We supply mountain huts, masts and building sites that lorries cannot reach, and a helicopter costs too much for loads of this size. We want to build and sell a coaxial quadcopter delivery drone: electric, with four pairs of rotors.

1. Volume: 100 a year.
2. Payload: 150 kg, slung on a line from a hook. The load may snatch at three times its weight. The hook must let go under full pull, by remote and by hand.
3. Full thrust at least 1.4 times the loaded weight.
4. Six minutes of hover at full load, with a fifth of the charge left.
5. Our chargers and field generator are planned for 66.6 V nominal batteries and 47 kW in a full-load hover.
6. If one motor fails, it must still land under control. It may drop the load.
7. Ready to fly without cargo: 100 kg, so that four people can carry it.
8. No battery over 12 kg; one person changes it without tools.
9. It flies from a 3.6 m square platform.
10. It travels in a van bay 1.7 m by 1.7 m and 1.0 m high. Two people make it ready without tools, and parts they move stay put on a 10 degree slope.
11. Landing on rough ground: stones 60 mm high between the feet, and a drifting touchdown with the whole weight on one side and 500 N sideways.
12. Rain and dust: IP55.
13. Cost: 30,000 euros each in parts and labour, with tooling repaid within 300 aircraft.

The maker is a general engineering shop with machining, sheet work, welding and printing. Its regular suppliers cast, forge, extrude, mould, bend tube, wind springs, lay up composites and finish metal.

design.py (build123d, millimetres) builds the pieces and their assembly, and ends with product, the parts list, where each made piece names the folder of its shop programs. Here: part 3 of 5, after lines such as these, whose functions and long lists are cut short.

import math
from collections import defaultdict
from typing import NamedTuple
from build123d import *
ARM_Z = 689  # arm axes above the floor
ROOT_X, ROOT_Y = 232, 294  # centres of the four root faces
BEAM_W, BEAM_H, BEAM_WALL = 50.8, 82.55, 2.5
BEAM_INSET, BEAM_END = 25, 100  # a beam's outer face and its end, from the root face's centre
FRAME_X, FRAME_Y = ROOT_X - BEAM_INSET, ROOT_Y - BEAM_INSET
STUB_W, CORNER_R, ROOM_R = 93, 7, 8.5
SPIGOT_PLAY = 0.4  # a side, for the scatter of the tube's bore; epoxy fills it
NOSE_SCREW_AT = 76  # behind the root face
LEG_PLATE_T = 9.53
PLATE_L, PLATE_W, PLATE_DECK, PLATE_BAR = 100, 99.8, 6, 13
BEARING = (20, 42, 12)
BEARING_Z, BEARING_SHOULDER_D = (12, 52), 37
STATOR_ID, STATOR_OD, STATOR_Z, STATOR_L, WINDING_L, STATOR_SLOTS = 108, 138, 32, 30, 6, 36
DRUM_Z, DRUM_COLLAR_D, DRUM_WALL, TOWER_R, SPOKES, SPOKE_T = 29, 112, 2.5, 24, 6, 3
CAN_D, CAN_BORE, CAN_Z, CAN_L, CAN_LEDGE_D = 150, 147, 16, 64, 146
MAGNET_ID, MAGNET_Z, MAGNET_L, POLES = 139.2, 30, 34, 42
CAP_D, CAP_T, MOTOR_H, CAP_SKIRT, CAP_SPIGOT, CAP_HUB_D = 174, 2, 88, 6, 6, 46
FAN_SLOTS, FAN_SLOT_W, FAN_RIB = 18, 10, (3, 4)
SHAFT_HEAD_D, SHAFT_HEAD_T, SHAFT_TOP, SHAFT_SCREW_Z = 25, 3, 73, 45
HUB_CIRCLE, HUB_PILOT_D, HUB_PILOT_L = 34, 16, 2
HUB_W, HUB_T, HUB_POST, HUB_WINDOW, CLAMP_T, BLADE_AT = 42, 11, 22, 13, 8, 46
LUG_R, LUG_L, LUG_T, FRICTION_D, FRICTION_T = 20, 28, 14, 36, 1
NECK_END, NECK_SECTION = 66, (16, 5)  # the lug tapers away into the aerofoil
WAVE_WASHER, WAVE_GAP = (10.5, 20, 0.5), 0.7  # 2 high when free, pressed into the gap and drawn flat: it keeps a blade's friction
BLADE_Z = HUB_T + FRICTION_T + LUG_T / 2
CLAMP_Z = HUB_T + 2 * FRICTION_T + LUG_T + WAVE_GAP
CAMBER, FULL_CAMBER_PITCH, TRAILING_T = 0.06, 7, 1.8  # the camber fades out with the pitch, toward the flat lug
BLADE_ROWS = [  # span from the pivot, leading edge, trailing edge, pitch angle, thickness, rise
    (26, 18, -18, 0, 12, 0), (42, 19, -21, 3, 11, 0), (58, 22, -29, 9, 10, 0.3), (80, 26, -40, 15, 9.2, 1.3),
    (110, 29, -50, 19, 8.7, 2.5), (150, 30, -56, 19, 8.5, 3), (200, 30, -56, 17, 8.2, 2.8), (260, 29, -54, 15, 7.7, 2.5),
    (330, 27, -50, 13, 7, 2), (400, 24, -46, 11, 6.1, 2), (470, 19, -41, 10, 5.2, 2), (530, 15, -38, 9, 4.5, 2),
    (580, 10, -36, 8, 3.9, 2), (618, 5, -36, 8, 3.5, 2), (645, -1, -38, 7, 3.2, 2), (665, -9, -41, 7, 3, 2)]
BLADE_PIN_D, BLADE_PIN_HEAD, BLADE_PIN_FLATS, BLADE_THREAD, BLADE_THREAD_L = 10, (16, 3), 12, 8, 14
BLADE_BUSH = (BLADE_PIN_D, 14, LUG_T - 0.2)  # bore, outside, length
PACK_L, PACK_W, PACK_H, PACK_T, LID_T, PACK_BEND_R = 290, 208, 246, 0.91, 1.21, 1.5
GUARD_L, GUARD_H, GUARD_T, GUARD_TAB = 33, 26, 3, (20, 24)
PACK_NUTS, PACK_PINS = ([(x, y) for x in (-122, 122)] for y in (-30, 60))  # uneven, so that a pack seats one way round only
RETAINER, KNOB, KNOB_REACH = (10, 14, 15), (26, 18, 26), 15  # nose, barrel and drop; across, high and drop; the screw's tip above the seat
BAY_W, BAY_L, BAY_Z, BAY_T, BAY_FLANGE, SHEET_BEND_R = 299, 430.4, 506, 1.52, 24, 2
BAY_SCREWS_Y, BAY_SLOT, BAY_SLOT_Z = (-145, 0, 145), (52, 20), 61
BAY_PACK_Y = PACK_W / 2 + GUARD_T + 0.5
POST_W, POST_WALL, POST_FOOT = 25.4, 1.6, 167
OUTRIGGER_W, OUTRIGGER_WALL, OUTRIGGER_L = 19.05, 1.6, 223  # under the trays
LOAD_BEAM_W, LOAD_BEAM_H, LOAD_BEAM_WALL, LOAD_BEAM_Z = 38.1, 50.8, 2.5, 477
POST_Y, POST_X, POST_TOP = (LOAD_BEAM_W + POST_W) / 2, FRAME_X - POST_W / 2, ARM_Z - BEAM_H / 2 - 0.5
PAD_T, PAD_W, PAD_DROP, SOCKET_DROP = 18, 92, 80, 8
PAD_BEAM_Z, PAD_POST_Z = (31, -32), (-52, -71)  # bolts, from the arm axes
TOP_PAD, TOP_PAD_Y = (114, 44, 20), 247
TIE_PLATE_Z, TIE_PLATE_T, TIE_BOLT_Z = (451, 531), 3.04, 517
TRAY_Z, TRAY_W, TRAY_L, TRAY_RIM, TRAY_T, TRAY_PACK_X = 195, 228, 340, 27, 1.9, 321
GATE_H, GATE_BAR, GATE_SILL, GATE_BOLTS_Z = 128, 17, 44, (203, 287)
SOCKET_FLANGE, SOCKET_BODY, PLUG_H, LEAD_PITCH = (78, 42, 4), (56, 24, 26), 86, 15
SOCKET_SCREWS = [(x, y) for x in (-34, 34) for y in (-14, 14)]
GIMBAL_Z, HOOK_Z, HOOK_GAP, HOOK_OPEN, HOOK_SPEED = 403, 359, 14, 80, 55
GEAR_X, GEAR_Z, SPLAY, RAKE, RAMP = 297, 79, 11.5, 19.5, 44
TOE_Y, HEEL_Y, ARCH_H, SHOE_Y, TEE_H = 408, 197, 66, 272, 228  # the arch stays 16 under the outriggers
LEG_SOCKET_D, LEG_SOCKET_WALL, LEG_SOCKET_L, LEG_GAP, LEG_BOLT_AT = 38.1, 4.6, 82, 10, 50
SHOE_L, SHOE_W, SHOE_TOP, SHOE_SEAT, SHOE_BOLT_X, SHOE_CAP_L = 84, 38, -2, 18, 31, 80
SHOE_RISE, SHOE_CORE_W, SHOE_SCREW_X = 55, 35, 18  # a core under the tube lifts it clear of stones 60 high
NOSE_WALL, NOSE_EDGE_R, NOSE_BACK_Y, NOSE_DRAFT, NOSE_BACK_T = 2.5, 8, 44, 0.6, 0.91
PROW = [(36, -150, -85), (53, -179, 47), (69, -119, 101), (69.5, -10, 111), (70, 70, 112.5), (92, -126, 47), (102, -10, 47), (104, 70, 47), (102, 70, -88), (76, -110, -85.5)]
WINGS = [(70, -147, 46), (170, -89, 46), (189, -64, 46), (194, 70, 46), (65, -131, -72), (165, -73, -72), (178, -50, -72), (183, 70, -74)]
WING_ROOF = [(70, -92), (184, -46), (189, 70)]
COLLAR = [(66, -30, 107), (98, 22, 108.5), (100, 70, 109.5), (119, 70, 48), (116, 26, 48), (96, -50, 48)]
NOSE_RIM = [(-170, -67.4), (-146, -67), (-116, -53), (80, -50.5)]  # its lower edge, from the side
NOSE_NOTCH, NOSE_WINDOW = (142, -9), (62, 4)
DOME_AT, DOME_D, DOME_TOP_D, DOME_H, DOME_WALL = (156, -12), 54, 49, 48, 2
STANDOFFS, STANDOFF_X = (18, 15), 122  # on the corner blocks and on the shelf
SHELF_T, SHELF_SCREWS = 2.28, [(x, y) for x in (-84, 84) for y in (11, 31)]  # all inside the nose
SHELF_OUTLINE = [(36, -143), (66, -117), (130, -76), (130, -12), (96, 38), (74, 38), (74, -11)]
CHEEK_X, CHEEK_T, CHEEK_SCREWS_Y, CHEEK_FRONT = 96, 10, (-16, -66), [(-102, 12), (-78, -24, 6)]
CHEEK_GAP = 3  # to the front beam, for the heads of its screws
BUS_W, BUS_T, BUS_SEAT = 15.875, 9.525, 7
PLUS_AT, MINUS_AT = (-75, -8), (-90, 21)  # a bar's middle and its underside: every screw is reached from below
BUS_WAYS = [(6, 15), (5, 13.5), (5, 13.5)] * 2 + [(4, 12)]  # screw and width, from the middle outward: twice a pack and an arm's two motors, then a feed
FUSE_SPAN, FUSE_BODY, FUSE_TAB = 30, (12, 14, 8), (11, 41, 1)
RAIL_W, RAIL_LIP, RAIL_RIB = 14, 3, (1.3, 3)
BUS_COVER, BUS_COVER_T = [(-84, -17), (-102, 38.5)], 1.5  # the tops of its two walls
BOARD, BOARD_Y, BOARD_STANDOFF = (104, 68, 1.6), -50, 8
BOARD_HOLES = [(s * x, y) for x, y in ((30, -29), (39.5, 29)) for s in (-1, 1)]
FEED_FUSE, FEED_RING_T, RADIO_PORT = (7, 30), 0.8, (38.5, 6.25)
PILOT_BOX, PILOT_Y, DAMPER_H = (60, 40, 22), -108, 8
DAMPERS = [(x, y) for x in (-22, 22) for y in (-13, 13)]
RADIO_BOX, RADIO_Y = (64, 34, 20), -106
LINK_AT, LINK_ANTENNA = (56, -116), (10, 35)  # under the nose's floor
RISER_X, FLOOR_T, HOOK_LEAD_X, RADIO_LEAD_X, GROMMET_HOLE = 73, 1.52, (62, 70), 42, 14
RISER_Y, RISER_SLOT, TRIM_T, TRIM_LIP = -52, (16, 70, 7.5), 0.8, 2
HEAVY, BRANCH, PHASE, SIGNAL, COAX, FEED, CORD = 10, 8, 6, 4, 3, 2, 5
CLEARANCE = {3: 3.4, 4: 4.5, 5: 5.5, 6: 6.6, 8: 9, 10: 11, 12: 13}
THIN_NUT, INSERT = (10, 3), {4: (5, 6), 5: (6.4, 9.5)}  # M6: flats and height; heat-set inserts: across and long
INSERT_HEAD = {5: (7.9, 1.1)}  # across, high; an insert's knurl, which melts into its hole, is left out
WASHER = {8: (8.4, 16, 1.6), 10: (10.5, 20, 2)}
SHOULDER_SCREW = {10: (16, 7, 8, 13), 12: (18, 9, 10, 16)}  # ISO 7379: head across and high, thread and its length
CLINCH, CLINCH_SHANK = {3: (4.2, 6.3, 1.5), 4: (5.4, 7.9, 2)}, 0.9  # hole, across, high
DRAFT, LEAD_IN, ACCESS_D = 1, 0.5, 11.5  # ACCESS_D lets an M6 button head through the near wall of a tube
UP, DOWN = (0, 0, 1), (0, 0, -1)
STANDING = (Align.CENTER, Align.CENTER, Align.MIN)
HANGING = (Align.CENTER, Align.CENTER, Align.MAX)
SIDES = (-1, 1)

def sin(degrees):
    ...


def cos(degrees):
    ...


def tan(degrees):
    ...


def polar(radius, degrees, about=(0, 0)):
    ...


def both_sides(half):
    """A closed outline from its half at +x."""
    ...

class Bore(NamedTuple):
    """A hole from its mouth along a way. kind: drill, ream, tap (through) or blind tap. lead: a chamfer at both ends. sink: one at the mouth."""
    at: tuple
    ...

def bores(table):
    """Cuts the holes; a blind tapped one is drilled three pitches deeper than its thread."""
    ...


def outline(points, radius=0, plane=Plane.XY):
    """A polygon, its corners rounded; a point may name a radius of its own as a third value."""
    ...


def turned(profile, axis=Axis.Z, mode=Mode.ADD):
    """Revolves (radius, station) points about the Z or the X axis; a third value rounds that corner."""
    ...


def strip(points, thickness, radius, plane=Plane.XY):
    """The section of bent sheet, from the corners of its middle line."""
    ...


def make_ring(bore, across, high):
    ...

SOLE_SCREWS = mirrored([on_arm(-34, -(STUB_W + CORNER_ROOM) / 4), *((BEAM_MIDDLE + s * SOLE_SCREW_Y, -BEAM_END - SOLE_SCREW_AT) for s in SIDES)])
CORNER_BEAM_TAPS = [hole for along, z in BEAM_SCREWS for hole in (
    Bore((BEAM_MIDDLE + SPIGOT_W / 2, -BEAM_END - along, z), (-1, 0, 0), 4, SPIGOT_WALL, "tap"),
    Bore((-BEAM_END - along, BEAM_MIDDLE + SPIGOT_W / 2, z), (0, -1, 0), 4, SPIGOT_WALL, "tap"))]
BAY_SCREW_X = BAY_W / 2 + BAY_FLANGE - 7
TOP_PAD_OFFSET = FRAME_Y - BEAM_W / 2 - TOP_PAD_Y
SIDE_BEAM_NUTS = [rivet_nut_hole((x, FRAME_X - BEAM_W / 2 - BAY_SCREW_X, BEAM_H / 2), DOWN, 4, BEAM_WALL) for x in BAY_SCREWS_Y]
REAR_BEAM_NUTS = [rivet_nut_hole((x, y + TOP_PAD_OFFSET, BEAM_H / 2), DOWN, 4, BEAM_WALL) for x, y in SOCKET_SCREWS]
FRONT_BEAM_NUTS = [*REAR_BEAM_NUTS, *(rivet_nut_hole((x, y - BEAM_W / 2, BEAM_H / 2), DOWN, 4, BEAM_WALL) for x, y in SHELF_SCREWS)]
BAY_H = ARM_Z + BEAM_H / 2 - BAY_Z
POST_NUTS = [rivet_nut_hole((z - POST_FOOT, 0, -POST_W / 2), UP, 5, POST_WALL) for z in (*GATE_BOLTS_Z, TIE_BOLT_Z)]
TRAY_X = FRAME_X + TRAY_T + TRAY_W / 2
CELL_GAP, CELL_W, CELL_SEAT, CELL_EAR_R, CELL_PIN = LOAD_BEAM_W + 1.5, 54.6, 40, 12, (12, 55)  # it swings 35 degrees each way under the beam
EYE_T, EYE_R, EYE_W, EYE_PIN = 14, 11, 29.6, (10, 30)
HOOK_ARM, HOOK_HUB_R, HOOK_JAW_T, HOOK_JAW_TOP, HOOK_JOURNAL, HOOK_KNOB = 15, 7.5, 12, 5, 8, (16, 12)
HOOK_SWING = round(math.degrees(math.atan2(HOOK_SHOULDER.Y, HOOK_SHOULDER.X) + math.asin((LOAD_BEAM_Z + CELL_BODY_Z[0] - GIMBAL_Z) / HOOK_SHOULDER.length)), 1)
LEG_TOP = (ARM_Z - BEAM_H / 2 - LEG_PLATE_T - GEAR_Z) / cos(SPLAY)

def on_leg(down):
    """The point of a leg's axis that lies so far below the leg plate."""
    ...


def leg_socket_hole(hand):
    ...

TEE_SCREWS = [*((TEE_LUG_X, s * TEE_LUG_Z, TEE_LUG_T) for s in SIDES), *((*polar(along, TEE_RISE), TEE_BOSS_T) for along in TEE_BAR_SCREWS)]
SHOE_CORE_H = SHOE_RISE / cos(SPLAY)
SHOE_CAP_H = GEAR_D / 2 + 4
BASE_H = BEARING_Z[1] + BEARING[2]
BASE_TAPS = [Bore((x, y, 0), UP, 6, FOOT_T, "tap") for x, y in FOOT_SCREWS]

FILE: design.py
def make_magnet_ring():
    with BuildPart() as ring:
        with BuildSketch():
            Circle(CAN_BORE / 2 - 0.04)
            Circle(MAGNET_ID / 2, mode=Mode.SUBTRACT)
            with PolarLocations(MAGNET_ID / 2, POLES):
                Rectangle(4, 1.5, mode=Mode.SUBTRACT)
        extrude(amount=MAGNET_L)
    return ring.part


CAN_OUTSIDE = [(CAN_D / 2, 0), (CAN_D / 2, CAN_L)]
CAN_INSIDE = [(CAN_BORE / 2 + 0.4, CAN_L), (CAN_BORE / 2, CAN_L - 0.4), (CAN_BORE / 2, MAGNET_Z - CAN_Z), (CAN_LEDGE_D / 2, MAGNET_Z - CAN_Z), (CAN_LEDGE_D / 2, 0)]


def make_rotor_can():
    with BuildPart() as can:
        turned(CAN_OUTSIDE + CAN_INSIDE)
    return can.part


HUB_SCREWS = [polar(HUB_CIRCLE / 2, 45 + 90 * k) for k in range(4)]
CAP_HUB_L, CAP_SOCKET_L = MOTOR_H - BASE_H, SHAFT_TOP + 0.5 - BASE_H
CAP_TAPS = [*(Bore((x, y, 0), DOWN, 6, 14, "blind tap") for x, y in HUB_SCREWS), Bore((0, 0, -HUB_PILOT_L), DOWN, 8, CAP_HUB_L - CAP_SOCKET_L - HUB_PILOT_L, "tap")]
CAP_RING_R, CAP_SEAT_R, CAP_SEAT_Z = CAN_BORE / 2 - 3.5, CAN_BORE / 2 - 0.04, -CAP_T - CAP_SKIRT
CAP_RIM_Z = -CAP_T - FAN_RIB[1]
CAP_OUTSIDE = [(CAP_D / 2, 0), (CAP_D / 2, CAP_RIM_Z), (CAN_D / 2, CAP_RIM_Z), (CAN_D / 2, CAP_SEAT_Z), (CAP_SEAT_R, CAP_SEAT_Z), (CAP_SEAT_R, CAP_SEAT_Z - CAP_SPIGOT),
               (CAP_HUB_D / 2, CAP_SEAT_Z - CAP_SPIGOT), (CAP_HUB_D / 2, 3 - CAP_HUB_L), (SHAFT_HEAD_D / 2, 3 - CAP_HUB_L), (SHAFT_HEAD_D / 2, -CAP_HUB_L)]


def make_rotor_cap():
    """z = 0 is its top. Spokes, the notched skirt and the ribs under the rim throw the cooling air out."""
    with BuildPart() as cap:
        turned([(0, 0), *CAP_OUTSIDE, (0, -CAP_HUB_L)])
        with BuildSketch(Plane.XY.offset(-CAP_T)) as bays:
            Circle(CAP_RING_R)
            Circle(CAP_HUB_D / 2, mode=Mode.SUBTRACT)
            with PolarLocations(CAN_D / 4, SPOKES):
                Rectangle(CAN_D / 2, 3, mode=Mode.SUBTRACT)
            fillet(bays.vertices(), 5)
            with PolarLocations(CAN_D / 2, FAN_SLOTS, start_angle=180 / FAN_SLOTS):
                Rectangle(16, FAN_SLOT_W)
        extrude(amount=-CAP_SKIRT - CAP_SPIGOT, mode=Mode.SUBTRACT)
        with BuildSketch(Plane.XY.offset(-CAP_T)) as outlets:
            Circle(CAP_D / 2 + 10)
            Circle(CAN_D / 2, mode=Mode.SUBTRACT)
            with PolarLocations(CAP_D / 2, FAN_SLOTS):
                Rectangle(CAP_D / 2, FAN_RIB[0], mode=Mode.SUBTRACT)
            fillet(outlets.vertices(), 4.1)
        extrude(amount=-FAN_RIB[1], mode=Mode.SUBTRACT)
        bores([Bore((0, 0, -CAP_HUB_L), UP, BEARING[0], CAP_SOCKET_L), Bore((0, 0, 0), DOWN, HUB_PILOT_D, HUB_PILOT_L), *CAP_TAPS])
    return cap.part


SHAFT_R = BEARING[0] / 2 - 0.005
SHAFT_FOOT = BEARING_Z[0] - SHAFT_HEAD_T
SHAFT_OUTSIDE = [(SHAFT_HEAD_D / 2, SHAFT_FOOT), (SHAFT_HEAD_D / 2, BEARING_Z[0]), (SHAFT_R, BEARING_Z[0]), (SHAFT_R, BASE_H), (SHAFT_R - 0.02, BASE_H + 0.5), (SHAFT_R - 0.02, SHAFT_TOP - 0.8), (SHAFT_R - 0.8, SHAFT_TOP)]
SHAFT_BORE, SHAFT_COUNTERBORE = 9, 14
SPACER = (BEARING[0] + 0.2, 25.4, BEARING_Z[1] - BEARING_Z[0] - BEARING[2])


def make_motor_shaft():
    """z = 0 is the motor's foot."""
    with BuildPart() as shaft:
        turned([*SHAFT_OUTSIDE, (SHAFT_BORE / 2, SHAFT_TOP), (SHAFT_BORE / 2, SHAFT_SCREW_Z), (SHAFT_COUNTERBORE / 2, SHAFT_SCREW_Z), (SHAFT_COUNTERBORE / 2, SHAFT_FOOT)])
    return shaft.part


def make_bearing_spacer():
    return make_ring(*SPACER)


# ---------------------------------------------------------------- propeller
BLADE_PIVOTS = [(s * BLADE_AT, 0) for s in SIDES]
PIN_POCKET, CLAMP_POCKET = (BLADE_PIN_HEAD[0] + 5, BLADE_PIN_FLATS + 0.3, BLADE_PIN_HEAD[1] + 0.5), 3
HUB_HOLES = [*(Bore((x, y, CLAMP_Z), DOWN, CLEARANCE[6], CLAMP_Z) for x, y in HUB_SCREWS), *(Bore((x, y, HUB_T), DOWN, BLADE_PIN_D, HUB_T, "ream") for x, y in BLADE_PIVOTS)]
CLAMP_HOLES = [*(Bore((x, y, CLAMP_T), DOWN, CLEARANCE[6], CLAMP_T) for x, y in HUB_SCREWS), *(Bore((x, y, CLAMP_T), DOWN, BLADE_PIN_D, CLAMP_T, "ream") for x, y in BLADE_PIVOTS)]
BLADE_SHANK_L, BLADE_FIT_R, BLADE_RELIEF = CLAMP_Z + CLAMP_T - PIN_POCKET[2] - 0.1, BLADE_PIN_D / 2 - 0.025, (6.2, 2)

BLADE_PIN_OUTSIDE = [(BLADE_THREAD / 2 - 0.8, BLADE_SHANK_L + BLADE_THREAD_L), (BLADE_THREAD / 2, BLADE_SHANK_L + BLADE_THREAD_L - 0.8), (BLADE_THREAD / 2, BLADE_SHANK_L + BLADE_RELIEF[1]),
                     (BLADE_RELIEF[0] / 2, BLADE_SHANK_L + BLADE_RELIEF[1]), (BLADE_RELIEF[0] / 2, BLADE_SHANK_L), (BLADE_FIT_R - 0.3, BLADE_SHANK_L), (BLADE_FIT_R, BLADE_SHANK_L - 0.3),
                     (BLADE_FIT_R, 0), (BLADE_PIN_HEAD[0] / 2, 0), (BLADE_PIN_HEAD[0] / 2, -BLADE_PIN_HEAD[1])]
BLADE_SWING = 180 - math.degrees(math.atan2(HUB_W / 2, BLADE_AT - HUB_POST) + math.asin(LUG_R / math.hypot(HUB_W / 2, BLADE_AT - HUB_POST)))  # the lug meets a post


def make_prop_hub():
    with BuildPart() as hub:
        with BuildSketch():
            SlotCenterToCenter(2 * BLADE_AT, HUB_W)
        extrude(amount=HUB_T)
        with Locations([(s * (HUB_POST + HUB_WINDOW / 2) / 2, 0, 0) for s in SIDES]):
            Box(HUB_POST - HUB_WINDOW / 2, HUB_W, CLAMP_Z, align=STANDING)
        Cylinder(HUB_PILOT_D / 2 - 0.03, HUB_PILOT_L - 0.3, align=HANGING)
        with BuildSketch(), Locations(BLADE_PIVOTS):
            RectangleRounded(*PIN_POCKET[:2], 5)
        extrude(amount=PIN_POCKET[2], mode=Mode.SUBTRACT)
        bores(HUB_HOLES)
    return hub.part


def make_prop_clamp():
    with BuildPart() as clamp:
        with BuildSketch():
            SlotCenterToCenter(2 * BLADE_AT, HUB_W)
        extrude(amount=CLAMP_T)
        with BuildSketch(Plane.XY.offset(CLAMP_T)):
            RectangleRounded(56, HUB_W - 5, 6)
        extrude(amount=-CLAMP_POCKET, mode=Mode.SUBTRACT)
        bores(CLAMP_HOLES)
    return clamp.part


def make_blade_pin():
    """A plain shank carries the blade's pull; the head's flats lie in the hub's pocket, so that the nut is worked from above alone."""
    with BuildPart() as pin:
        turned([(0, BLADE_PIN_OUTSIDE[0][1]), *BLADE_PIN_OUTSIDE, (0, -BLADE_PIN_HEAD[1])])
        with Locations([(0, s * (BLADE_PIN_FLATS / 2 + 5), 0) for s in SIDES]):
            Box(BLADE_PIN_HEAD[0], 10, BLADE_PIN_HEAD[1], align=HANGING, mode=Mode.SUBTRACT)
    return pin.part


def make_friction_washer():
    return make_ring(BLADE_PIN_D + 0.3, FRICTION_D, FRICTION_T)


def blade_point(row, along, side):
    """A point of a section: along runs from 0 at the leading edge to 1; side is 1 above and -1 below."""
    span, lead, trail, pitch, thick, rise = row
    chord, camber = lead - trail, CAMBER * min(1, pitch / FULL_CAMBER_PITCH)
    y = lead - along * chord
    middle = Vector(span, y, rise + y * tan(pitch) + 4 * camber * chord * along * (1 - along))
    form = 2.969 * math.sqrt(along) - 1.26 * along - 3.516 * along ** 2 + 2.843 * along ** 3 - 1.036 * along ** 4
    return middle + (0, 0, side * ((thick - TRAILING_T / 2) * form / 2 + TRAILING_T / 2 * along ** 0.7))


CHORD_STEPS = [(1 - cos(k * 12)) / (1 - cos(120)) for k in range(11)]


def blade_section(row):
    points = [blade_point(row, along, 1) for along in CHORD_STEPS[:0:-1]] + [blade_point(row, along, -1) for along in CHORD_STEPS]
    return Face(Wire([Edge.make_spline(points, parameters=list(range(len(points)))), Edge.make_line(points[-1], points[0])]))


def make_blade(hand):
    """In one piece, about its pin and along +x; hand is 1 for an anticlockwise rotor, whose leading edge lies toward +y."""
    with BuildPart() as blade:
        with BuildSketch():
            Circle(LUG_R)
            Rectangle(LUG_L, 2 * LUG_R, align=(Align.MIN, Align.CENTER))
        extrude(amount=LUG_T / 2, both=True)
        for span, size in ((LUG_L, (2 * LUG_R, LUG_T)), (NECK_END, NECK_SECTION)):
            with BuildSketch(Plane.YZ.offset(span)):
                Rectangle(*size)
        loft()
        loft([blade_section(row) for row in BLADE_ROWS])
        Hole(BLADE_BUSH[1] / 2 + 0.05)
        if hand < 0:
            mirror(about=Plane.XZ, mode=Mode.REPLACE)
    return blade.part


def make_blade_bush():
    """Bonded in the blade's lug, it turns on the pin."""
    return make_ring(*BLADE_BUSH)


# ================================================================ nose (y = 0 on the front beam's face, z = 0 at the arm axes)
DECK_Z = BEAM_H / 2
SHELF_Z = DECK_Z + SHELF_T
STUB_FOOT = ROOT_X - BEAM_INSET - STUB_W * cos(45)  # where a corner's side meets the front beam
REAR_STANDOFF = (ROOT_X - NOSE_SCREW_AT * cos(45), NOSE_SCREW_AT * cos(45) - BEAM_INSET)
FRONT_STANDOFF = (STANDOFF_X, REAR_STANDOFF[1] + (SHELF_T + STANDOFFS[1] - STANDOFFS[0]) / tan(NOSE_DRAFT))


def on_roof(x, y):
    """A point on a wing's roof, which falls toward the front by the mould's draft."""
    return (x, y, DECK_Z + STANDOFFS[0] + NOSE_WALL + (y - REAR_STANDOFF[1]) * tan(NOSE_DRAFT))


NOSE_HOLES = [Bore(on_roof(s * x, y), DOWN, d, NOSE_WALL) for (x, y), d in ((REAR_STANDOFF, CLEARANCE[4]), (FRONT_STANDOFF, CLEARANCE[4]), (DOME_AT, 8)) for s in SIDES]


def facets(half, inset=0):
    """A faceted lump with rounded edges, through the points and their mirror images."""
    with BuildPart() as lump:
        ConvexPolyhedron([(s * x, y, z) for x, y, z in half for s in SIDES], align=Align.NONE)
        for face in list(lump.faces()):
            split(bisect_by=Plane(face).offset(-NOSE_EDGE_R), keep=Keep.BOTTOM)
        offset(amount=NOSE_EDGE_R - inset, kind=Kind.ARC)
    return lump.part


def nose_window(side, grow):
    """The sunk panel in a wing's face."""
    (x0, y0, top), (x1, y1, _), (x2, y2, bottom) = WINGS[0], WINGS[1], WINGS[4]
    normal = (Vector(x2 - x0, y2 - y0, bottom - top).cross(Vector(x1 - x0, y1 - y0, 0))).normalized()
    face = Plane((side * (x0 + x1) / 2, (y0 + y1) / 2, top), x_dir=(x1 - x0, side * (y1 - y0), 0), z_dir=(side * normal.X, normal.Y, normal.Z))
    wide, deep = NOSE_WINDOW
    with BuildPart() as window:
        with BuildSketch(face.offset(-deep - grow)), Locations((0, -90)):
            RectangleRounded(wide - 8 + grow, 130 + grow, 4)
        extrude(amount=deep + grow + 4, taper=-40)
    return window.part


def nose_body(inset):
    with BuildPart() as body:
        for half in (PROW, [*WINGS, *(on_roof(*at) for at in WING_ROOF)], COLLAR):
            add(facets(half, inset))
        add([nose_window(s, inset) for s in SIDES], mode=Mode.SUBTRACT)
    return body.part


def nose_openings():
    """What the shell leaves free: its back, the notch round the front socket, the frame's outline, and all below its rim."""
    wide, front = NOSE_NOTCH
    frame = both_sides([(STUB_FOOT - 0.5, -1), (STUB_FOOT + 69.5, -71), (240, -71), (240, 60)])
    with BuildPart() as openings:
        with Locations((0, NOSE_BACK_Y, 0)):
            Box(480, 50, 340, align=(Align.CENTER, Align.MIN, Align.CENTER))
        extrude(outline(both_sides([(wide / 2, front), (wide / 2 + 60 * tan(DRAFT), front + 60)])), 170, dir=UP)
        extrude(outline(frame, plane=Plane.XY.offset(DECK_Z + 1).rotated((NOSE_DRAFT, 0, 0))), -150)
        extrude(outline([*NOSE_RIM, (80, -130), (-170, -130)], plane=Plane.YZ), 240, both=True)
    return openings.part


def make_nose():
    """A shell over the avionics, open below and behind."""
    outside, room, openings = nose_body(0), nose_body(NOSE_WALL), nose_openings()
    with BuildPart() as nose:
        add(outside)
        add(room, mode=Mode.SUBTRACT)
        add(openings, mode=Mode.SUBTRACT)
        bores(hole._replace(at=Vector(hole.at) + UP, depth=NOSE_WALL + 2) for hole in NOSE_HOLES)
    return nose.part


def make_nose_back():
    """Closes the nose behind, and steps round the front socket"""
    wide, front = NOSE_NOTCH
    t, low = NOSE_BACK_T / 2, DECK_Z + 1.5
    behind = NOSE_BACK_Y + t + 0.1  # a bond line
    half = [(wide / 2 - t, front + t), (wide / 2 - t, behind), (200, behind)]
    with BuildPart() as back:
        extrude(strip([(-x, y) for x, y in reversed(half)] + half, NOSE_BACK_T, PACK_BEND_R), 120, dir=UP)
        extrude(outline(both_sides([(192, low), (187.5, 61.5, 7), (113.5, 61.5), (98.5, 108.7, 8)]), plane=Plane.XZ), 60, both=True, mode=Mode.INTERSECT)
    return back.part


def make_standoff(length):
    """A hexagon with an M4 stud below and an M4 thread above."""
    with BuildPart() as standoff:
        with BuildSketch():
            RegularPolygon(3.5, 6, major_radius=False)
        extrude(amount=length)
        Cylinder(2, 6, align=HANGING)
        bores([Bore((0, 0, length), DOWN, 4, 9)])
    return standoff.part


def make_antenna_dome():
    with BuildPart() as dome:
        r, top = DOME_D / 2, DOME_TOP_D / 2
        revolve(outline([(r, 0), (top, DOME_H, 3), (0, DOME_H), (0, DOME_H - DOME_WALL), (top - DOME_WALL, DOME_H - DOME_WALL, 1), (r - DOME_WALL, 0)], plane=Plane.XZ), Axis.Z)
    return dome.part


def make_antenna():
    with BuildPart() as antenna:
        turned([(0, 0), (DOME_D / 2 - DOME_WALL - 0.4, 0), (DOME_D / 2 - DOME_WALL - 0.6, 4), (14, 8), (14, 38), (12, 40), (0, 40)])
    return antenna.part


LINK_STUD_L = 7


def make_link_antenna():
    """A stub on a bulkhead socket, hanging in the open under the nose; z = 0 lies on the floor's underside"""
    d, long = LINK_ANTENNA
    with BuildPart() as antenna:
        turned([(0, -long), (d / 2 - 1, -long, 3), (d / 2, 0), (3, 0), (3, LINK_STUD_L), (0, LINK_STUD_L)])
    return antenna.part


CHEEK_SCREWS = [(s * (CHEEK_X + CHEEK_T / 2), y) for s in SIDES for y in CHEEK_SCREWS_Y]
SHELF_NUTS = {4: [(s * FRONT_STANDOFF[0], FRONT_STANDOFF[1]) for s in SIDES], 3: [(x, y + BOARD_Y) for x, y in BOARD_HOLES]}
SHELF_GROMMETS = [(RADIO_LEAD_X, PILOT_Y), *((s * HOOK_LEAD_X[0], PILOT_Y) for s in SIDES)]
FLOOR_GROMMETS = [(s * HOOK_LEAD_X[1], PILOT_Y) for s in SIDES]
LINK_SEATS = [(s * LINK_AT[0], LINK_AT[1]) for s in SIDES]
SHELF_HOLES = [Bore((x, y, 0), UP, CLINCH[d][0], SHELF_T) for d, spots in SHELF_NUTS.items() for x, y in spots]


def make_shelf():
    with BuildPart() as shelf:
        with BuildSketch():
            add(outline(both_sides(SHELF_OUTLINE), 3))
            with Locations(SHELF_SCREWS + CHEEK_SCREWS):
                Circle(CLEARANCE[4] / 2, mode=Mode.SUBTRACT)
            with Locations([(s * RISER_X, RISER_Y) for s in SIDES]):
                RectangleRounded(*RISER_SLOT, mode=Mode.SUBTRACT)
            with Locations(SHELF_GROMMETS):
                Circle(GROMMET_HOLE / 2, mode=Mode.SUBTRACT)
        extrude(amount=SHELF_T)
        bores(SHELF_HOLES)
    return shelf.part


def make_nose_floor():
    with BuildPart() as floor:
        with BuildSketch():
            add(outline(both_sides([(36, -149), (70, -121), (100, -99), (146, -69), (168, -60), (174, -46), (STUB_FOOT - 6, -1.5)]), 3))
            with Locations(CHEEK_SCREWS):
                Circle(CLEARANCE[4] / 2, mode=Mode.SUBTRACT)
            with Locations(FLOOR_GROMMETS):
                Circle(GROMMET_HOLE / 2, mode=Mode.SUBTRACT)  # the leads of hook and load cell, and the drains
            with Locations(LINK_SEATS):
                Circle(CLEARANCE[6] / 2, mode=Mode.SUBTRACT)
        extrude(amount=FLOOR_T)
    return floor.part


def make_grommet(sheet):
    r = GROMMET_HOLE / 2
    with BuildPart() as grommet:
        turned([(r - 2, -sheet - 2), (r, -sheet - 2), (r + 1.2, -sheet), (r, -sheet), (r, 0), (r + 1.8, 0), (r + 1.8, 1.5), (r - 2, 1.5)])
    return grommet.part


CHEEK_TAPS = [Bore((y, s * DECK_Z, CHEEK_T / 2), (0, -s, 0), 4, 12, "blind tap") for s in SIDES for y in CHEEK_SCREWS_Y]


RAIL_Y, RAIL_LOW, RAIL_TOP = PLUS_AT[0] + FUSE_SPAN, PLUS_AT[1] - RAIL_RIB[1], PLUS_AT[1] + BUS_T + RAIL_LIP
WAYS_X = [sum(wide for _, wide in BUS_WAYS[:k + 1]) - BUS_WAYS[k][1] / 2 for k in range(len(BUS_WAYS))]
WAYS = [(s * x, screw, wide) for x, (screw, wide) in zip(WAYS_X, BUS_WAYS) for s in SIDES]
MOTOR_WAYS, FEED_X = [x for x, screw, _ in WAYS if screw == 5], WAYS_X[-1]


def bus_cheek(hand):
    """An insulator whose pockets carry the ends of the busbars and of the fuse rail; x is the nose's y, y its z."""
    (front, *_), (back, *_) = CHEEK_FRONT
    seats = [*((y, z + BUS_T / 2, BUS_W, BUS_T) for y, z in (PLUS_AT, MINUS_AT)), (RAIL_Y, (RAIL_LOW + RAIL_TOP) / 2, RAIL_W, RAIL_TOP - RAIL_LOW)]
    with BuildPart() as cheek:
        extrude(outline([(back, -DECK_Z), (-CHEEK_GAP, -DECK_Z), (-CHEEK_GAP, DECK_Z), (front, DECK_Z), *CHEEK_FRONT], 2), CHEEK_T)
        with BuildSketch():
            for y, z, wide, high in seats:
                with Locations((y, z)):
                    Rectangle(wide + 0.3, high + 0.3)
                    with GridLocations(wide - 2, high - 2, 2, 2):
                        Circle(2.1)  # the cutter's reliefs
            with Locations((-20, 0)):
                RectangleRounded(26, 46, 6)
        extrude(amount=BUS_SEAT, mode=Mode.SUBTRACT)
        bores(CHEEK_TAPS)
        if hand < 0:
            mirror(about=Plane.XY.offset(CHEEK_T / 2), mode=Mode.REPLACE)
    return cheek.part


def make_bus_cheek_left():
    return bus_cheek(1)


def make_bus_cheek_right():
    return bus_cheek(-1)


BUS_L = 2 * (CHEEK_X + BUS_SEAT) - 0.5
BUS_TAPS = [Bore((x, 0, 0), UP, screw, BUS_T, "tap") for x, screw, _ in WAYS]


def make_busbar():
    with BuildPart() as bar:
        Box(BUS_L, BUS_W, BUS_T, align=STANDING)
        bores(BUS_TAPS)
    return bar.part


RAIL_HOLES = [Bore((x, RAIL_Y, PLUS_AT[1]), UP, INSERT[5][0], INSERT[5][1] + 1) for x in MOTOR_WAYS]
RAIL_SEATS = [Bore(hole.at, UP, INSERT_HEAD[5][0] + 0.1, INSERT_HEAD[5][1]) for hole in RAIL_HOLES]


def make_fuse_rail():
    """Carries the fuses' far ends between ribs; its lip roofs the plus bar against the minus lugs.
    Tab and lug are clamped on the flush head of an insert, so that no contact pressure goes through the nylon."""
    front, back, lip = RAIL_Y - RAIL_W / 2, RAIL_Y + RAIL_W / 2, CHEEK_X - 5
    plan = both_sides([(BUS_L / 2, back), (BUS_L / 2, front), (lip, front, 4.8), (lip, PLUS_AT[0] - BUS_W / 2 - 1)])
    with BuildPart() as rail:
        extrude(outline(plan, plane=Plane.XY.offset(RAIL_TOP)), RAIL_LOW - RAIL_TOP)
        with Locations((0, front, RAIL_TOP - RAIL_LIP + 0.3)):
            Box(BUS_L, 2 * FUSE_SPAN, RAIL_TOP - RAIL_LOW, align=(Align.CENTER, Align.MAX, Align.MAX), mode=Mode.SUBTRACT)
        for x, _, wide in WAYS:
            with Locations((x, RAIL_Y, PLUS_AT[1])):
                Box(wide - RAIL_RIB[0], RAIL_W, RAIL_RIB[1], align=HANGING, mode=Mode.SUBTRACT)
        bores(RAIL_SEATS + RAIL_HOLES)
    return rail.part


def make_motor_fuse():
    """A bolt-down fuse; z = 0 is the face of its tabs that lies on bar and rail."""
    with BuildPart() as fuse:
        with BuildSketch():
            RectangleRounded(*FUSE_TAB[:2], 2)
            with GridLocations(0, FUSE_SPAN, 1, 2):
                Circle(CLEARANCE[5] / 2, mode=Mode.SUBTRACT)
        extrude(amount=FUSE_TAB[2])
        Box(*FUSE_BODY)
    return fuse.part


LUGS = {6: (3, 13, 36, HEAVY), 5: (2.5, 11, 30, BRANCH)}  # for each screw: palm, barrel, reach and lead


def make_cable_lug(screw):
    palm, barrel, reach, lead = LUGS[screw]
    with BuildPart() as lug:
        extrude(outline(both_sides([(barrel / 2, -screw - 2, 5), (barrel / 2, reach / 2)])), palm)
        with Locations(Plane((0, reach, barrel / 2), z_dir=(0, -1, 0))):
            Cylinder(barrel / 2 - 0.1, 0.6 * reach, align=STANDING)
        bores([Bore((0, 0, 0), UP, screw + 0.4, palm), Bore((0, reach, barrel / 2), (0, -1, 0), lead, 0.45 * reach)])
    return lug.part


def make_feed_fuse():
    """A ring terminal with a sealed fuse in its barrel, under a screw of its own."""
    d, reach = FEED_FUSE
    with BuildPart() as fuse:
        with BuildSketch():
            Circle(4.5)
            Rectangle(4, 14, align=(Align.CENTER, Align.MIN))
            Circle(2.15, mode=Mode.SUBTRACT)
        extrude(amount=FEED_RING_T)
        with Locations(Plane((0, reach, d / 2 + 0.2), z_dir=(0, -1, 0))):
            Cylinder(d / 2, reach - 10, align=STANDING)
    return fuse.part


def make_bus_cover():
    """Walls the bars and fuses off from floor and radio, and comes away with the floor."""
    (inner, step), (outer, top), low = *BUS_COVER, BUS_COVER_T / 2 - DECK_Z
    with BuildPart() as cover:
        extrude(strip([(-3, low), (inner, low), (inner, step), (outer, step), (outer, top)], BUS_COVER_T, SHEET_BEND_R, Plane.YZ), CHEEK_X - 0.5, both=True)
    return cover.part


def make_power_board():
    with BuildPart() as board:
        with BuildSketch():
            Rectangle(*BOARD[:2])
            with Locations(BOARD_HOLES):
                Circle(1.6, mode=Mode.SUBTRACT)
        extrude(amount=BOARD[2])
    return board.part


# ================================================================ where everything sits, and the order in which it goes in
BODY = Pos(0, 0, ARM_Z)
NOSE = BODY * Pos(0, -FRAME_Y, 0)
FLIP = Rot(180, 0, 0)
ALONG_X = Rot(0, 90, 0) * Rot(0, 0, 90)  # a piece's x, y, z become y, z, x
X, Y, Z = (1, 0, 0), (0, 1, 0), (0, 0, 1)
ARMS = {"front left": (1, -1), "rear left": (1, 1), "rear right": (-1, 1), "front right": (-1, -1)}
LANE, PACK_LANE_Z, SIGNAL_LANES_Z = 7.5, 25, (21.2, 25.5, 30.5)
PORT_Z, RISER_LEAD_X, PAIR = SHELF_Z + BOARD_STANDOFF + BOARD[2] + 2.5, sum(WAYS_X[4:6]) / 2, ((1, "red"), (-1, "black"))
COIL_AT, COIL_R, COIL_PITCH, COIL_TURNS, COIL_LEAD, COIL_SPREAD = 445, 25, 150, 2, 40, 3.3  # an arm's leads lie in a coil, from which the fold draws 75 of its 120 spare

places, bodies = defaultdict(list), defaultdict(list)
joins, joints, stops, springs, drives, cables, order = [], [], [], [], [], [], []
bodies["frame"] = []


def point(frame, *at):
    return [round(v, 3) for v in (frame * Pos(*at)).position]


def way(frame, direction):
    return [round(v, 6) for v in ((frame * Pos(direction)).position - frame.position).normalized()]


def facing(at, out):
    """A seat whose z points out of the work."""
    return Plane(at, z_dir=out).location


def mouth(hole, proud=0):
    return facing(Vector(hole.at) - Vector(hole.way) * proud, -Vector(hole.way))


def put(piece, place, body="frame"):
    places[piece].append(place)
    bodies[body].append(copy := f"{piece}-{len(places[piece])}")
    return copy


def step(copies, frame=None, direction=Z, travel=0):
    copies = [copies] if isinstance(copies, str) else list(copies)
    return {"put": copies, **({"from": way(frame, direction), "travel": travel} if frame else {})}


def group(name, steps, frame, direction, travel):
    return [{"group": name, "steps": steps}, step("@" + name, frame, direction, travel)]


def fasten(piece, frame, seats, travel, body="frame"):
    """Screws or nuts on their seats: a step for each way in."""
    batches = defaultdict(list)
    for seat in seats:
        batches[tuple(way(frame * seat, Z))].append(put(piece, frame * seat, body))
    return [{"put": copies, "from": list(direction), "travel": travel} for direction, copies in batches.items()]


def bolt(screw, nut, frame, holes, travel, body="frame", under_head=0, under_nut=0):
    far = [facing(Vector(h.at) + Vector(h.way) * (h.depth + under_nut), h.way) for h in holes]
    return fasten(screw, frame, [mouth(h, under_head) for h in holes], travel, body) + fasten(nut, frame, far, 20, body)


def set_nuts(piece, host, frame, holes):
    """Rivet nuts, set in a thin wall."""
    steps = fasten(piece, frame, [mouth(h) for h in holes], 12)
    joins.extend([nut, host, "crimp"] for one in steps for nut in one["put"])
    return steps


def hinge(name, on, frame, at, axis, **more):
    joints.append({"name": name, "type": "hinge", "on": on, "moves": name, "at": point(frame, *at), "axis": way(frame, axis), **more})


def cable(d, colour, corners, radius=None):
    """Straight runs between corners, bent at three diameters unless a radius is given; a corner is a point on the frame, or (body, point)."""
    corners = [(c[0], Vector(c[1])) if isinstance(c[0], str) else ("frame", Vector(c)) for c in corners]
    legs = [(b - a).normalized() for (_, a), (_, b) in zip(corners, corners[1:])]
    through = [(*corners[0], legs[0])]
    for (body, at), before, after in zip(corners[1:], legs, legs[1:]):
        reach = (radius or 3.1 * d) * tan(before.get_angle(after) / 2)
        through += [(body, at - before * reach, before), (body, at + after * reach, after)] if reach > 0.1 else [(body, at, after)]
    through.append((*corners[-1], legs[-1]))
    cables.append({"d": d, "finish": f"{colour} rubber", "through": [[body, [round(v, 1) for v in at], [round(v, 3) for v in heading]] for body, at, heading in through]})


def arm_frame(sx, sy):
    return BODY * Pos(sx * ROOT_X, sy * ROOT_Y, 0) * Rot(0, 0, math.degrees(math.atan2(sy, sx)))


def corner_frame(sx, sy):
    return arm_frame(sx, sy) * Rot(0, 0, -45)


BEAMS = {"front": BODY * Pos(0, BEAM_W / 2 - FRAME_Y, 0), "rear": BODY * Pos(0, FRAME_Y - BEAM_W / 2, 0) * Rot(0, 0, 180),
         **{s: BODY * Pos(s * (FRAME_X - BEAM_W / 2), 0, 0) * Rot(0, 0, s * 90) for s in SIDES}}
SIDE_PADS = {s: BEAMS[s] * Pos(0, -BEAM_W / 2, 0) * Rot(90, 0, 0) for s in SIDES}
TOP_PADS = {end: BEAMS[end] * Pos(0, TOP_PAD_OFFSET, DECK_Z) for end in ("front", "rear")}
SOCKETS = {**{s: pad * Pos(0, -SOCKET_DROP, PAD_T) * Rot(0, 0, 180) for s, pad in SIDE_PADS.items()}, **{end: pad * Pos(0, 0, TOP_PAD[2]) * Rot(0, 0, 180) for end, pad in TOP_PADS.items()}}
PACKS = {"front": Pos(0, -BAY_PACK_Y, BAY_Z + GUARD_T) * Rot(0, 0, 180), "rear": Pos(0, BAY_PACK_Y, BAY_Z + GUARD_T),
         **{s: Pos(s * TRAY_PACK_X, 0, TRAY_Z + GUARD_T) * Rot(0, 0, s * 90) for s in SIDES}}


def fit_frame():
    corner, beam = {at: put("Corner block", corner_frame(*at)) for at in ARMS.values()}, {}
    for key, frame in BEAMS.items():
        beam[key] = put(f"{key.title()} beam" if key in TOP_PADS else "Side beam", frame)
    joins.extend([block, beam[key], "glue"] for (sx, sy), block in corner.items() for key in (sx, "rear" if sy > 0 else "front"))  # epoxy takes up the spigots' play
    steps = [step(beam["front"]), *(step(corner[s, -1], BODY, (s, 0, 0), 45) for s in SIDES), step([beam[s] for s in SIDES], BODY, Y, 45),
             *group("rear of frame", [step(beam["rear"]), *(step(corner[s, 1], BODY, (s, 0, 0), 45) for s in SIDES)], BODY, Y, 45)]
    for at in ARMS.values():
        steps += fasten("Button screw M4x10", corner_frame(*at), [mouth(h, BEAM_WALL + SPIGOT_PLAY) for h in CORNER_BEAM_TAPS], 14)
    for key, frame in BEAMS.items():
        steps += set_nuts("Rivet nut M4", beam[key], frame, {"front": FRONT_BEAM_NUTS, "rear": REAR_BEAM_NUTS}.get(key, SIDE_BEAM_NUTS))
    trim = put("Window trim", BEAMS["front"] * Pos(0, -BEAM_W / 2, 0) * Rot(90, 0, 0))
    joins.append([trim, beam["front"], "snap"])
    return [*steps, step(trim, BODY, (0, -1, 0), 10)]


def fit_gear():
    steps, legs, tees = [], [], []
    for sx in SIDES:
        loop = Rot(0, 0, 90 - sx * 90) * Plane((GEAR_X, 0, GEAR_Z), x_dir=Y, z_dir=(cos(SPLAY), 0, sin(SPLAY))).location
        own = [step(put("Gear loop", loop))]
        for s in SIDES:
            sy, top = s * sx, Vector(point(loop, s * on_leg(0)[0], LEG_TOP, 0))
            up = Vector(way(loop, (-s * sin(RAKE), cos(RAKE), 0)))
            socket = Plane(top, x_dir=Vector(Z) - up * up.Z, z_dir=up).location
            plate = put("Leg plate", corner_frame(sx, sy) * Pos(0, 0, -BEAM_H / 2 - LEG_PLATE_T))
            tube = put("Leg socket left" if s > 0 else "Leg socket right", socket)
            joins.append([tube, plate, "weld"])  # a TIG fillet all round
            own += group(f"leg socket {sx} {sy}", [step(plate), step(tube, BODY, DOWN, 10)], socket, Z, LEG_SOCKET_L)
            own += bolt("Button screw M6x50", "Locknut M6", socket, leg_socket_hole(s), 55)  # a shear pin: its nut is only run up snug
            foot = loop * Pos(s * SHOE_Y, 0, 0) * Rot(-90, 0, 0)
            own += [step(put("Shoe core", foot), foot, DOWN, 20), step(put("Shoe cap", foot), foot, Z, 20)]
            own += bolt("Button screw M4x45", "Locknut M4", foot, [Bore((t * SHOE_BOLT_X, 0, -SHOE_SEAT), UP, 4, SHOE_SEAT + SHOE_CAP_H) for t in SIDES], 105)
            sole = foot * Pos(0, 0, -SHOE_CORE_H)
            own.append(step(put("Shoe", sole), sole, DOWN, 20))
            own += fasten("Button screw M4x10", sole, [facing((t * SHOE_SCREW_X, 0, -SHOE_SEAT), DOWN) for t in SIDES], 20)
            inward = Vector(-sx, 0, 0)
            square = (inward - up * inward.dot(up)).normalized()
            tees.append((sy, Plane(point(loop, s * (TOE_Y - TEE_H * tan(RAKE)), TEE_H, 0), x_dir=square, z_dir=square.cross(up)).location))
        legs.append(own)
    steps += legs[0] + group("second loop", legs[1], BODY, X, 20)
    for sy in SIDES:
        ends = [tee for end, tee in tees if end == sy]
        bar = Plane((0, ends[0].position.Y, ends[0].position.Z), x_dir=X, z_dir=Vector(X).cross(Vector(way(ends[0], Z)))).location
        steps.append(step(put("Cross bar", bar), ends[0], Z, 30))
        for tee in ends:
            base, cap = put("Tee base", tee * FLIP), put("Tee cap", tee)
            steps += [step(base, tee, DOWN, 25), step(cap, tee, Z, 25)]
            for screw, seats in (("Button screw M4x14", TEE_SCREWS[:2]), ("Button screw M4x35", TEE_SCREWS[2:])):
                steps += bolt(screw, "Locknut M4", tee, [Bore(at, DOWN, 4, 2 * at[2]) for at in seats], 40)
    steps = group("landing gear", steps, BODY, DOWN, 30)
    for at in ARMS.values():
        steps += fasten("Button screw M5x25", corner_frame(*at), [facing((x, y, -BEAM_H / 2 - LEG_PLATE_T), DOWN) for x, y in SOLE_SCREWS], 29)
    return steps


TRAY_SIDES = [Rot(0, 0, 90 - s * 90) for s in SIDES]


def fit_hanger():
    steps, beam = [], Pos(0, 0, LOAD_BEAM_Z)
    for pad in SIDE_PADS.values():
        steps.append(step(put("Side pad", pad), pad, Z, 20))
        steps += fasten("Button screw M6x12", pad, [facing((t * POST_Y, z, -BEAM_WALL), DOWN) for t in SIDES for z in PAD_BEAM_Z], 65)
    cross, sleeve = put("Load beam", beam), put("Load sleeve", beam * Pos(0, LOAD_BEAM_W / 2, 0) * Rot(90, 0, 0))
    joins.append([sleeve, cross, "weld"])  # dressed flush
    own = [step(cross), step(sleeve, beam, Y, LOAD_BEAM_W + 5)]
    for side in TRAY_SIDES:
        for t in SIDES:
            foot = side * Pos(POST_X, t * POST_Y, POST_FOOT) * Rot(0, -90, 0)
            post = put("Hanger post", foot)
            outrigger = put("Outrigger", side * Pos(FRAME_X + OUTRIGGER_L / 2, t * POST_Y, TRAY_Z - TRAY_T - OUTRIGGER_W / 2))
            joins.extend([[post, cross, "weld"], [outrigger, post, "weld"]])  # TIG fillets; the seam under the tray is a butt weld, dressed flush
            own += [step(post, side, (0, t, 0), 10), step(outrigger, side, X, 10), *set_nuts("Rivet nut M5", post, foot, POST_NUTS)]
    steps += group("hanger", own, beam, DOWN, 50)
    for pad in SIDE_PADS.values():
        steps += fasten("Button screw M6x12", pad, [facing((t * POST_Y, z, -POST_WALL), DOWN) for t in SIDES for z in PAD_POST_Z], 40)
    return steps


def fit_hook():
    """The hook hangs on two crossed pins, so that a swinging load pulls straight through the load cell; the line brings its own swivel."""
    beam, eye, hook = Pos(0, 0, LOAD_BEAM_Z), Pos(0, 0, GIMBAL_Z), Pos(0, 0, HOOK_Z)
    load_cell, case, jaw = put("Load cell", beam, "side swing"), put("Hook case", hook, "fore swing"), put("Hook jaw", hook, "hook")
    hinge("side swing", "frame", beam, (0, 0, 0), Y, slack=True)
    hinge("fore swing", "side swing", eye, (0, 0, 0), X, range=[-HOOK_SWING, HOOK_SWING], holds_by="load")
    stops.extend({"joint": "fore swing", "at": s * HOOK_SWING, "between": [case, load_cell]} for s in SIDES)
    hinge("hook", "fore swing", hook, (-HOOK_ARM, 0, 0), Y, range=[0, HOOK_OPEN])
    # The sear holds the jaw, and lets go of any load up to the hook's 5 kN; the gearmotor only has to shut it again.
    drives.append({"joint": "hook", "by": [case, jaw], "rated": 24, "peak": 36, "speed": HOOK_SPEED, "brake": True})

    def pivot(frame, out, size, clevis):
        """A shoulder screw through a clevis; its nut is tight on the shoulder, and leaves the ears unstrained."""
        (d, length), head = size, frame * facing(Vector(out) * clevis / 2, out)
        nut, end = SHOULDER_SCREW[d][2], Pos(0, 0, -length) * FLIP
        return [*fasten(f"Shoulder screw {d}x{length}", head, [Pos()], length + 20, "side swing"), *fasten(f"Washer M{nut}", head, [end], 20, "side swing"),
                *fasten(f"Locknut M{nut}", head, [end * Pos(0, 0, WASHER[nut][2])], 20, "side swing")]

    own = [step(load_cell), step([case, jaw], hook, DOWN, 25), *pivot(eye, X, EYE_PIN, EYE_W)]
    return group("hook", own, beam, DOWN, 50) + pivot(beam, (0, -1, 0), CELL_PIN, CELL_W)

def fit_seat(key, sheet):
    """Under a pack: two guide pins, and two captive hold-downs."""
    seat, (retainer, thick) = PACKS[key] * Pos(0, 0, -GUARD_T), ("Bay retainer", BAY_T) if key in TOP_PADS else ("Tray retainer", TRAY_T)
    pins, units = [put("Guide pin", seat * Pos(x, y, -thick)) for x, y in PACK_PINS], [[put(piece, seat * Pos(at)) for piece in (retainer, "Knob screw")] for at in PACK_NUTS]
    joins.extend([copy, sheet, "press"] for copy in (*pins, *(body for body, _ in units)))
    return [step(pins, seat, DOWN, 15), *(step(unit, seat, DOWN, 20) for unit in units)]


def fit_trays():
    steps = []
    for s, side in zip(SIDES, TRAY_SIDES):
        steps.append(step(put("Tie plate", side * Pos(FRAME_X, 0, TIE_BOLT_Z) * ALONG_X), side, X, 10))
        gate, tray = put("Tray gate", side * Pos(FRAME_X, 0, TRAY_Z - TRAY_RIM)), put("Tray", side * Pos(TRAY_X, 0, TRAY_Z))
        joins.append([gate, tray, "weld"])  # TIG stitches along the tray's edge and at the braces' ends
        steps += group(f"tray {s}", [step(tray), step(gate, side, Z, 30), *fit_seat(s, tray)], side, (5, 0, 1), 240)
        seats = ((TIE_BOLT_Z, TIE_PLATE_T), *((z, TRAY_T) for z in GATE_BOLTS_Z))
        steps += fasten("Button screw M5x12", side, [facing((FRAME_X + plate, t * POST_Y, z), X) for z, plate in seats for t in SIDES], 45)
    return steps


def fit_bay():
    bay = Pos(0, 0, BAY_Z)
    cradle, ends = put("Bay cradle", bay), [put("Bay end", bay * Rot(0, 0, turn) * Pos(0, -BAY_L / 2, 0) * Rot(90, 0, 0)) for turn in (0, 180)]
    joins.extend([end, cradle, "weld"] for end in ends)  # TIG corner seams
    own = [step(cradle), *(step(end, bay, (0, s, 0), 10) for end, s in zip(ends, SIDES)), *fit_seat("front", cradle), *fit_seat("rear", cradle)]
    steps = group("bay", own, bay, Z, BAY_H + KNOB[2] + 10)
    steps += fasten("Button screw M4x12", bay, [Pos(s * BAY_SCREW_X, y, BAY_H + BAY_T) for s in SIDES for y in BAY_SCREWS_Y], 16)
    for key, socket in SOCKETS.items():
        if key in TOP_PADS:
            steps.append(step(put("Top pad", TOP_PADS[key]), socket, Z, 10))
        steps.append(step(put("Socket", socket), socket, Z, 10))  # its pigtails go in first, and are led round the open corners to the nose
        steps += fasten("Cap screw M4x35" if key in TOP_PADS else "Cap screw M4x12", socket, [Pos(x, y, SOCKET_FLANGE[2]) for x, y in SOCKET_SCREWS], 40)
    return steps


UNDER = Rot(0, 180, 0)


def under_bar(x, y, z):
    return NOSE * Pos(x, y, z) * UNDER


def fit_avionics():
    shelf = NOSE * Pos(0, 0, DECK_Z)
    own = [step(put("Bus cheek right", NOSE * Pos(-CHEEK_X - CHEEK_T, 0, 0) * ALONG_X))]
    rail, inserts = put("Fuse rail", NOSE), [put("Insert M5", NOSE * mouth(hole)) for hole in RAIL_HOLES]
    own += [step([put("Busbar", NOSE * Pos(0, *at)) for at in (PLUS_AT, MINUS_AT)], NOSE, X, 15), *group("fuse rail", [step(rail), step(inserts, NOSE, DOWN, 12)], NOSE, X, 15)]
    own.append(step(put("Bus cheek left", NOSE * Pos(CHEEK_X, 0, 0) * ALONG_X), NOSE, X, 15))
    joins.extend([insert, rail, "press"] for insert in inserts)
    top = put("Shelf", shelf)
    nuts = [put(f"Clinch nut M{d}", shelf * Pos(x, y) * FLIP) for d, spots in SHELF_NUTS.items() for x, y in spots]
    linings = [*(put("Shelf grommet", shelf * Pos(x, y, SHELF_T)) for x, y in SHELF_GROMMETS), *(put("Slot trim", shelf * Pos(s * RISER_X, RISER_Y, SHELF_T)) for s in SIDES)]
    own += group("shelf", [step(top), step(nuts, NOSE, DOWN, 10), step(linings, NOSE, Z, 10)], NOSE, Z, 10)
    own += fasten("Button screw M4x12", shelf, [Pos(x, y, SHELF_T) for x, y in CHEEK_SCREWS], 16)
    joins.extend([*([lining, top, "snap"] for lining in linings), *([nut, top, "press"] for nut in nuts)])
    board, pilot = shelf * Pos(0, BOARD_Y, SHELF_T), shelf * Pos(0, PILOT_Y, SHELF_T)
    own += [step([put("Board spacer", board * Pos(x, y)) for x, y in BOARD_HOLES], NOSE, Z, 10), step(put("Power board", board * Pos(0, 0, BOARD_STANDOFF)), NOSE, Z, 10)]
    own += fasten("Cap screw M3x16", board, [Pos(x, y, BOARD_STANDOFF + BOARD[2]) for x, y in BOARD_HOLES], 20)
    dampers, controller = [put("Damper", pilot * Pos(x, y)) for x, y in DAMPERS], put("Flight controller", pilot * Pos(0, 0, DAMPER_H))
    own += [step(dampers, NOSE, Z, 10), step(controller, NOSE, Z, 10)]
    joins.extend([damper, other, "glue"] for damper in dampers for other in (top, controller))  # self-adhesive pads
    return group("avionics", own, NOSE, (0, -1, 0), 40) + fasten("Button screw M4x12", shelf, [Pos(x, y, SHELF_T) for x, y in SHELF_SCREWS], 16)


def fit_lugs():
    """The leads hang out of the front beam's window, and their lugs are screwed on from below, minus first. Lugs and screws are then lacquered."""
    steps, tab = [], FUSE_TAB[2]
    for y, z in (MINUS_AT, PLUS_AT):
        fused = (y, z) == PLUS_AT
        if fused:
            steps.append(step([put("Motor fuse", under_bar(x, y + FUSE_SPAN / 2, z)) for x in MOTOR_WAYS], NOSE, DOWN, 12))
            steps += fasten("Button screw M5x10", Pos(), [under_bar(x, y, z - tab) for x in MOTOR_WAYS], 14)
        for screw, (palm, *_) in LUGS.items():
            seats = [under_bar(x, RAIL_Y, z - tab) if fused and screw == 5 else under_bar(x, y, z) for x, size, _ in WAYS if size == screw]
            steps.append(step([put(f"Cable lug M{screw}", seat) for seat in seats], NOSE, *((DOWN, 4) if fused else (Y, 30))))
            steps += fasten(f"Button screw M{screw}x10", Pos(), [seat * Pos(0, 0, palm) for seat in seats], 14)
        seats = [under_bar(s * FEED_X, y, z) for s in SIDES]
        steps += [step([put("Feed fuse", seat) for seat in seats], NOSE, DOWN, 4), *fasten("Button screw M4x8", Pos(), [seat * Pos(0, 0, FEED_RING_T) for seat in seats], 12)]
    return steps


def fit_floor():
    """The nose's floor is the hatch to every fuse and lug."""
    floor = NOSE * Pos(0, 0, -DECK_Z - FLOOR_T)
    base, radio, cover = put("Nose floor", floor), put("Radio", floor * Pos(0, RADIO_Y, FLOOR_T)), put("Bus cover", NOSE)
    grommets = [put("Floor grommet", floor * Pos(x, y, FLOOR_T)) for x, y in FLOOR_GROMMETS]
    joins.extend([[radio, base, "glue"], [cover, base, "glue"], *([grommet, base, "snap"] for grommet in grommets)])  # self-adhesive pads
    own = [step(base), step([radio, *grommets], NOSE, Z, 10), step([put("Link antenna", floor * Pos(x, y)) for x, y in LINK_SEATS], NOSE, DOWN, 12)]
    own += [*fasten("Thin nut M6", floor, [Pos(x, y, FLOOR_T) for x, y in LINK_SEATS], 10), step(cover, NOSE, Z, 10)]
    return group("nose floor", own, NOSE, DOWN, 90) + fasten("Button screw M4x12", floor, [facing((x, y, 0), DOWN) for x, y in CHEEK_SCREWS], 16)


def fit_nose():
    steps = []
    for piece, (x, y), z in (("Standoff M4x18", REAR_STANDOFF, DECK_Z), ("Standoff M4x15", FRONT_STANDOFF, SHELF_Z)):
        steps += fasten(piece, NOSE, [Pos(s * x, y, z) for s in SIDES], 10)
    shell, back = put("Nose", NOSE), put("Nose back", NOSE)
    own = [step(shell), step(back, NOSE, Y, 60)]
    joins.append([back, shell, "glue"])
    for s in SIDES:
        seat = NOSE * Pos(on_roof(s * DOME_AT[0], DOME_AT[1])) * Rot(NOSE_DRAFT, 0, 0)
        antenna, dome = put("Antenna", seat), put("Antenna dome", seat)
        joins.extend([[antenna, shell, "glue"], [dome, shell, "glue"]])
        own += [step(antenna, seat, Z, 10), step(dome, seat, Z, DOME_H)]
    steps += group("nose", own, NOSE, Z, 190)
    return steps + fasten("Button screw M4x8", NOSE, [mouth(hole, 0.02) for hole in NOSE_HOLES[:4]], 12)


def fit_motor(name, carrier, plate, plate_at, motor, rotor):
    """A motor on its plate; z of motor and rotor points away from the pod."""
    base, stator = put("Motor base", motor, carrier), put("Stator", motor * Pos(0, 0, STATOR_Z), carrier)
    bearings = [[put("Bearing outer ring", motor * Pos(0, 0, z), carrier), put("Bearing inner ring", motor * Pos(0, 0, z), name)] for z in BEARING_Z]
    shaft, cap = put("Motor shaft", motor, name), put("Rotor cap", rotor * Pos(0, 0, MOTOR_H), name)
    can, magnets = put("Rotor can", motor * Pos(0, 0, CAN_Z), name), put("Magnet ring", motor * Pos(0, 0, MAGNET_Z), name)
    screen = put("Motor screen", motor, carrier)
    joins.extend([[stator, base, "glue"], [screen, base, "glue"], [magnets, can, "glue"], [can, cap, "glue"], *([outer, base, "press"] for outer, _ in bearings)])
    drives.append({"joint": name, "by": [stator, magnets], "rated": 31, "peak": 42, "speed": 16500})  # 0.2 N m an ampere; 7 kW, and the controller's 220 A
    return [step(base), step(bearings[0], motor, DOWN, 30), step(shaft, motor, DOWN, 80),
            step(put("Bearing spacer", motor * Pos(0, 0, BEARING_Z[0] + BEARING[2]), name), motor, Z, 55), step(bearings[1], motor, Z, 25), step(stator, motor, Z, 50),
            *group(f"{name} bell", [step(can), step(magnets, motor, Z, 55), step(cap, motor, Z, 20)], motor, Z, 62),
            *fasten("Cap screw M8x40", motor, [facing((0, 0, SHAFT_SCREW_Z), DOWN)], 90, name), step(screen, motor, DOWN, 20), step(put(plate, plate_at, carrier), motor, DOWN, 10),
            *fasten("Cap screw M6x16", motor, [mouth(h, PLATE_DECK) for h in BASE_TAPS], 20, carrier)]


def fit_propeller(name, hub, spin, upright):
    """Returns its steps, and the blades' angles that lay them along the arm."""
    blades, folded = [], {}
    centre = put("Prop hub", hub, name)
    for k, turn in enumerate((0, 180), 1):
        body, pivot = f"{name} blade {k}", hub * Rot(0, 0, turn) * Pos(BLADE_AT, 0, 0)
        washers = [put("Friction washer", pivot * Pos(0, 0, z), name) for z in (HUB_T, CLAMP_Z - WAVE_GAP - FRICTION_T)]
        seat = pivot * Pos(0, 0, BLADE_Z) * (Pos() if upright else FLIP)
        blade, bush = put("Blade CCW" if spin > 0 else "Blade CW", seat, body), put("Blade bush", seat * Pos(0, 0, -BLADE_BUSH[2] / 2), body)
        wave = put("Wave washer M10", pivot * Pos(0, 0, CLAMP_Z - WAVE_GAP), name)
        joins.append([bush, blade, "glue"])
        hinge(body, name, pivot, (0, 0, BLADE_Z), Z, range=[-round(BLADE_SWING, 1), round(BLADE_SWING, 1)], holds_by=[washers[1], blade])
        stops.extend({"joint": body, "at": s * round(BLADE_SWING, 1), "between": [blade, centre]} for s in SIDES)
        blades += [step(washers[0], hub, Z, 45), *group(body, [step(blade), step(bush, seat, Z, 16)], hub, Z, 45), step(washers[1], hub, Z, 45), step(wave, hub, Z, 45)]
        folded[body] = 90 if k == 1 else -90
    top = CLAMP_Z + CLAMP_T
    steps = [step(centre), step([put("Blade pin", hub * Pos(x, y, PIN_POCKET[2]), name) for x, y in BLADE_PIVOTS], hub, DOWN, 55),
             *blades, step(put("Prop clamp", hub * Pos(0, 0, CLAMP_Z), name), hub, Z, 30), *fasten("Washer M8", hub, [Pos(x, y, top) for x, y in BLADE_PIVOTS], 20, name),
             *fasten("Locknut M8", hub, [Pos(x, y, top + WASHER[8][2]) for x, y in BLADE_PIVOTS], 20, name)]
    return group(f"{name} propeller", steps, hub, Z, 10) + fasten("Cap screw M6x45", hub, [Pos(x, y, top - CLAMP_POCKET) for x, y in HUB_SCREWS], 50, name), folded
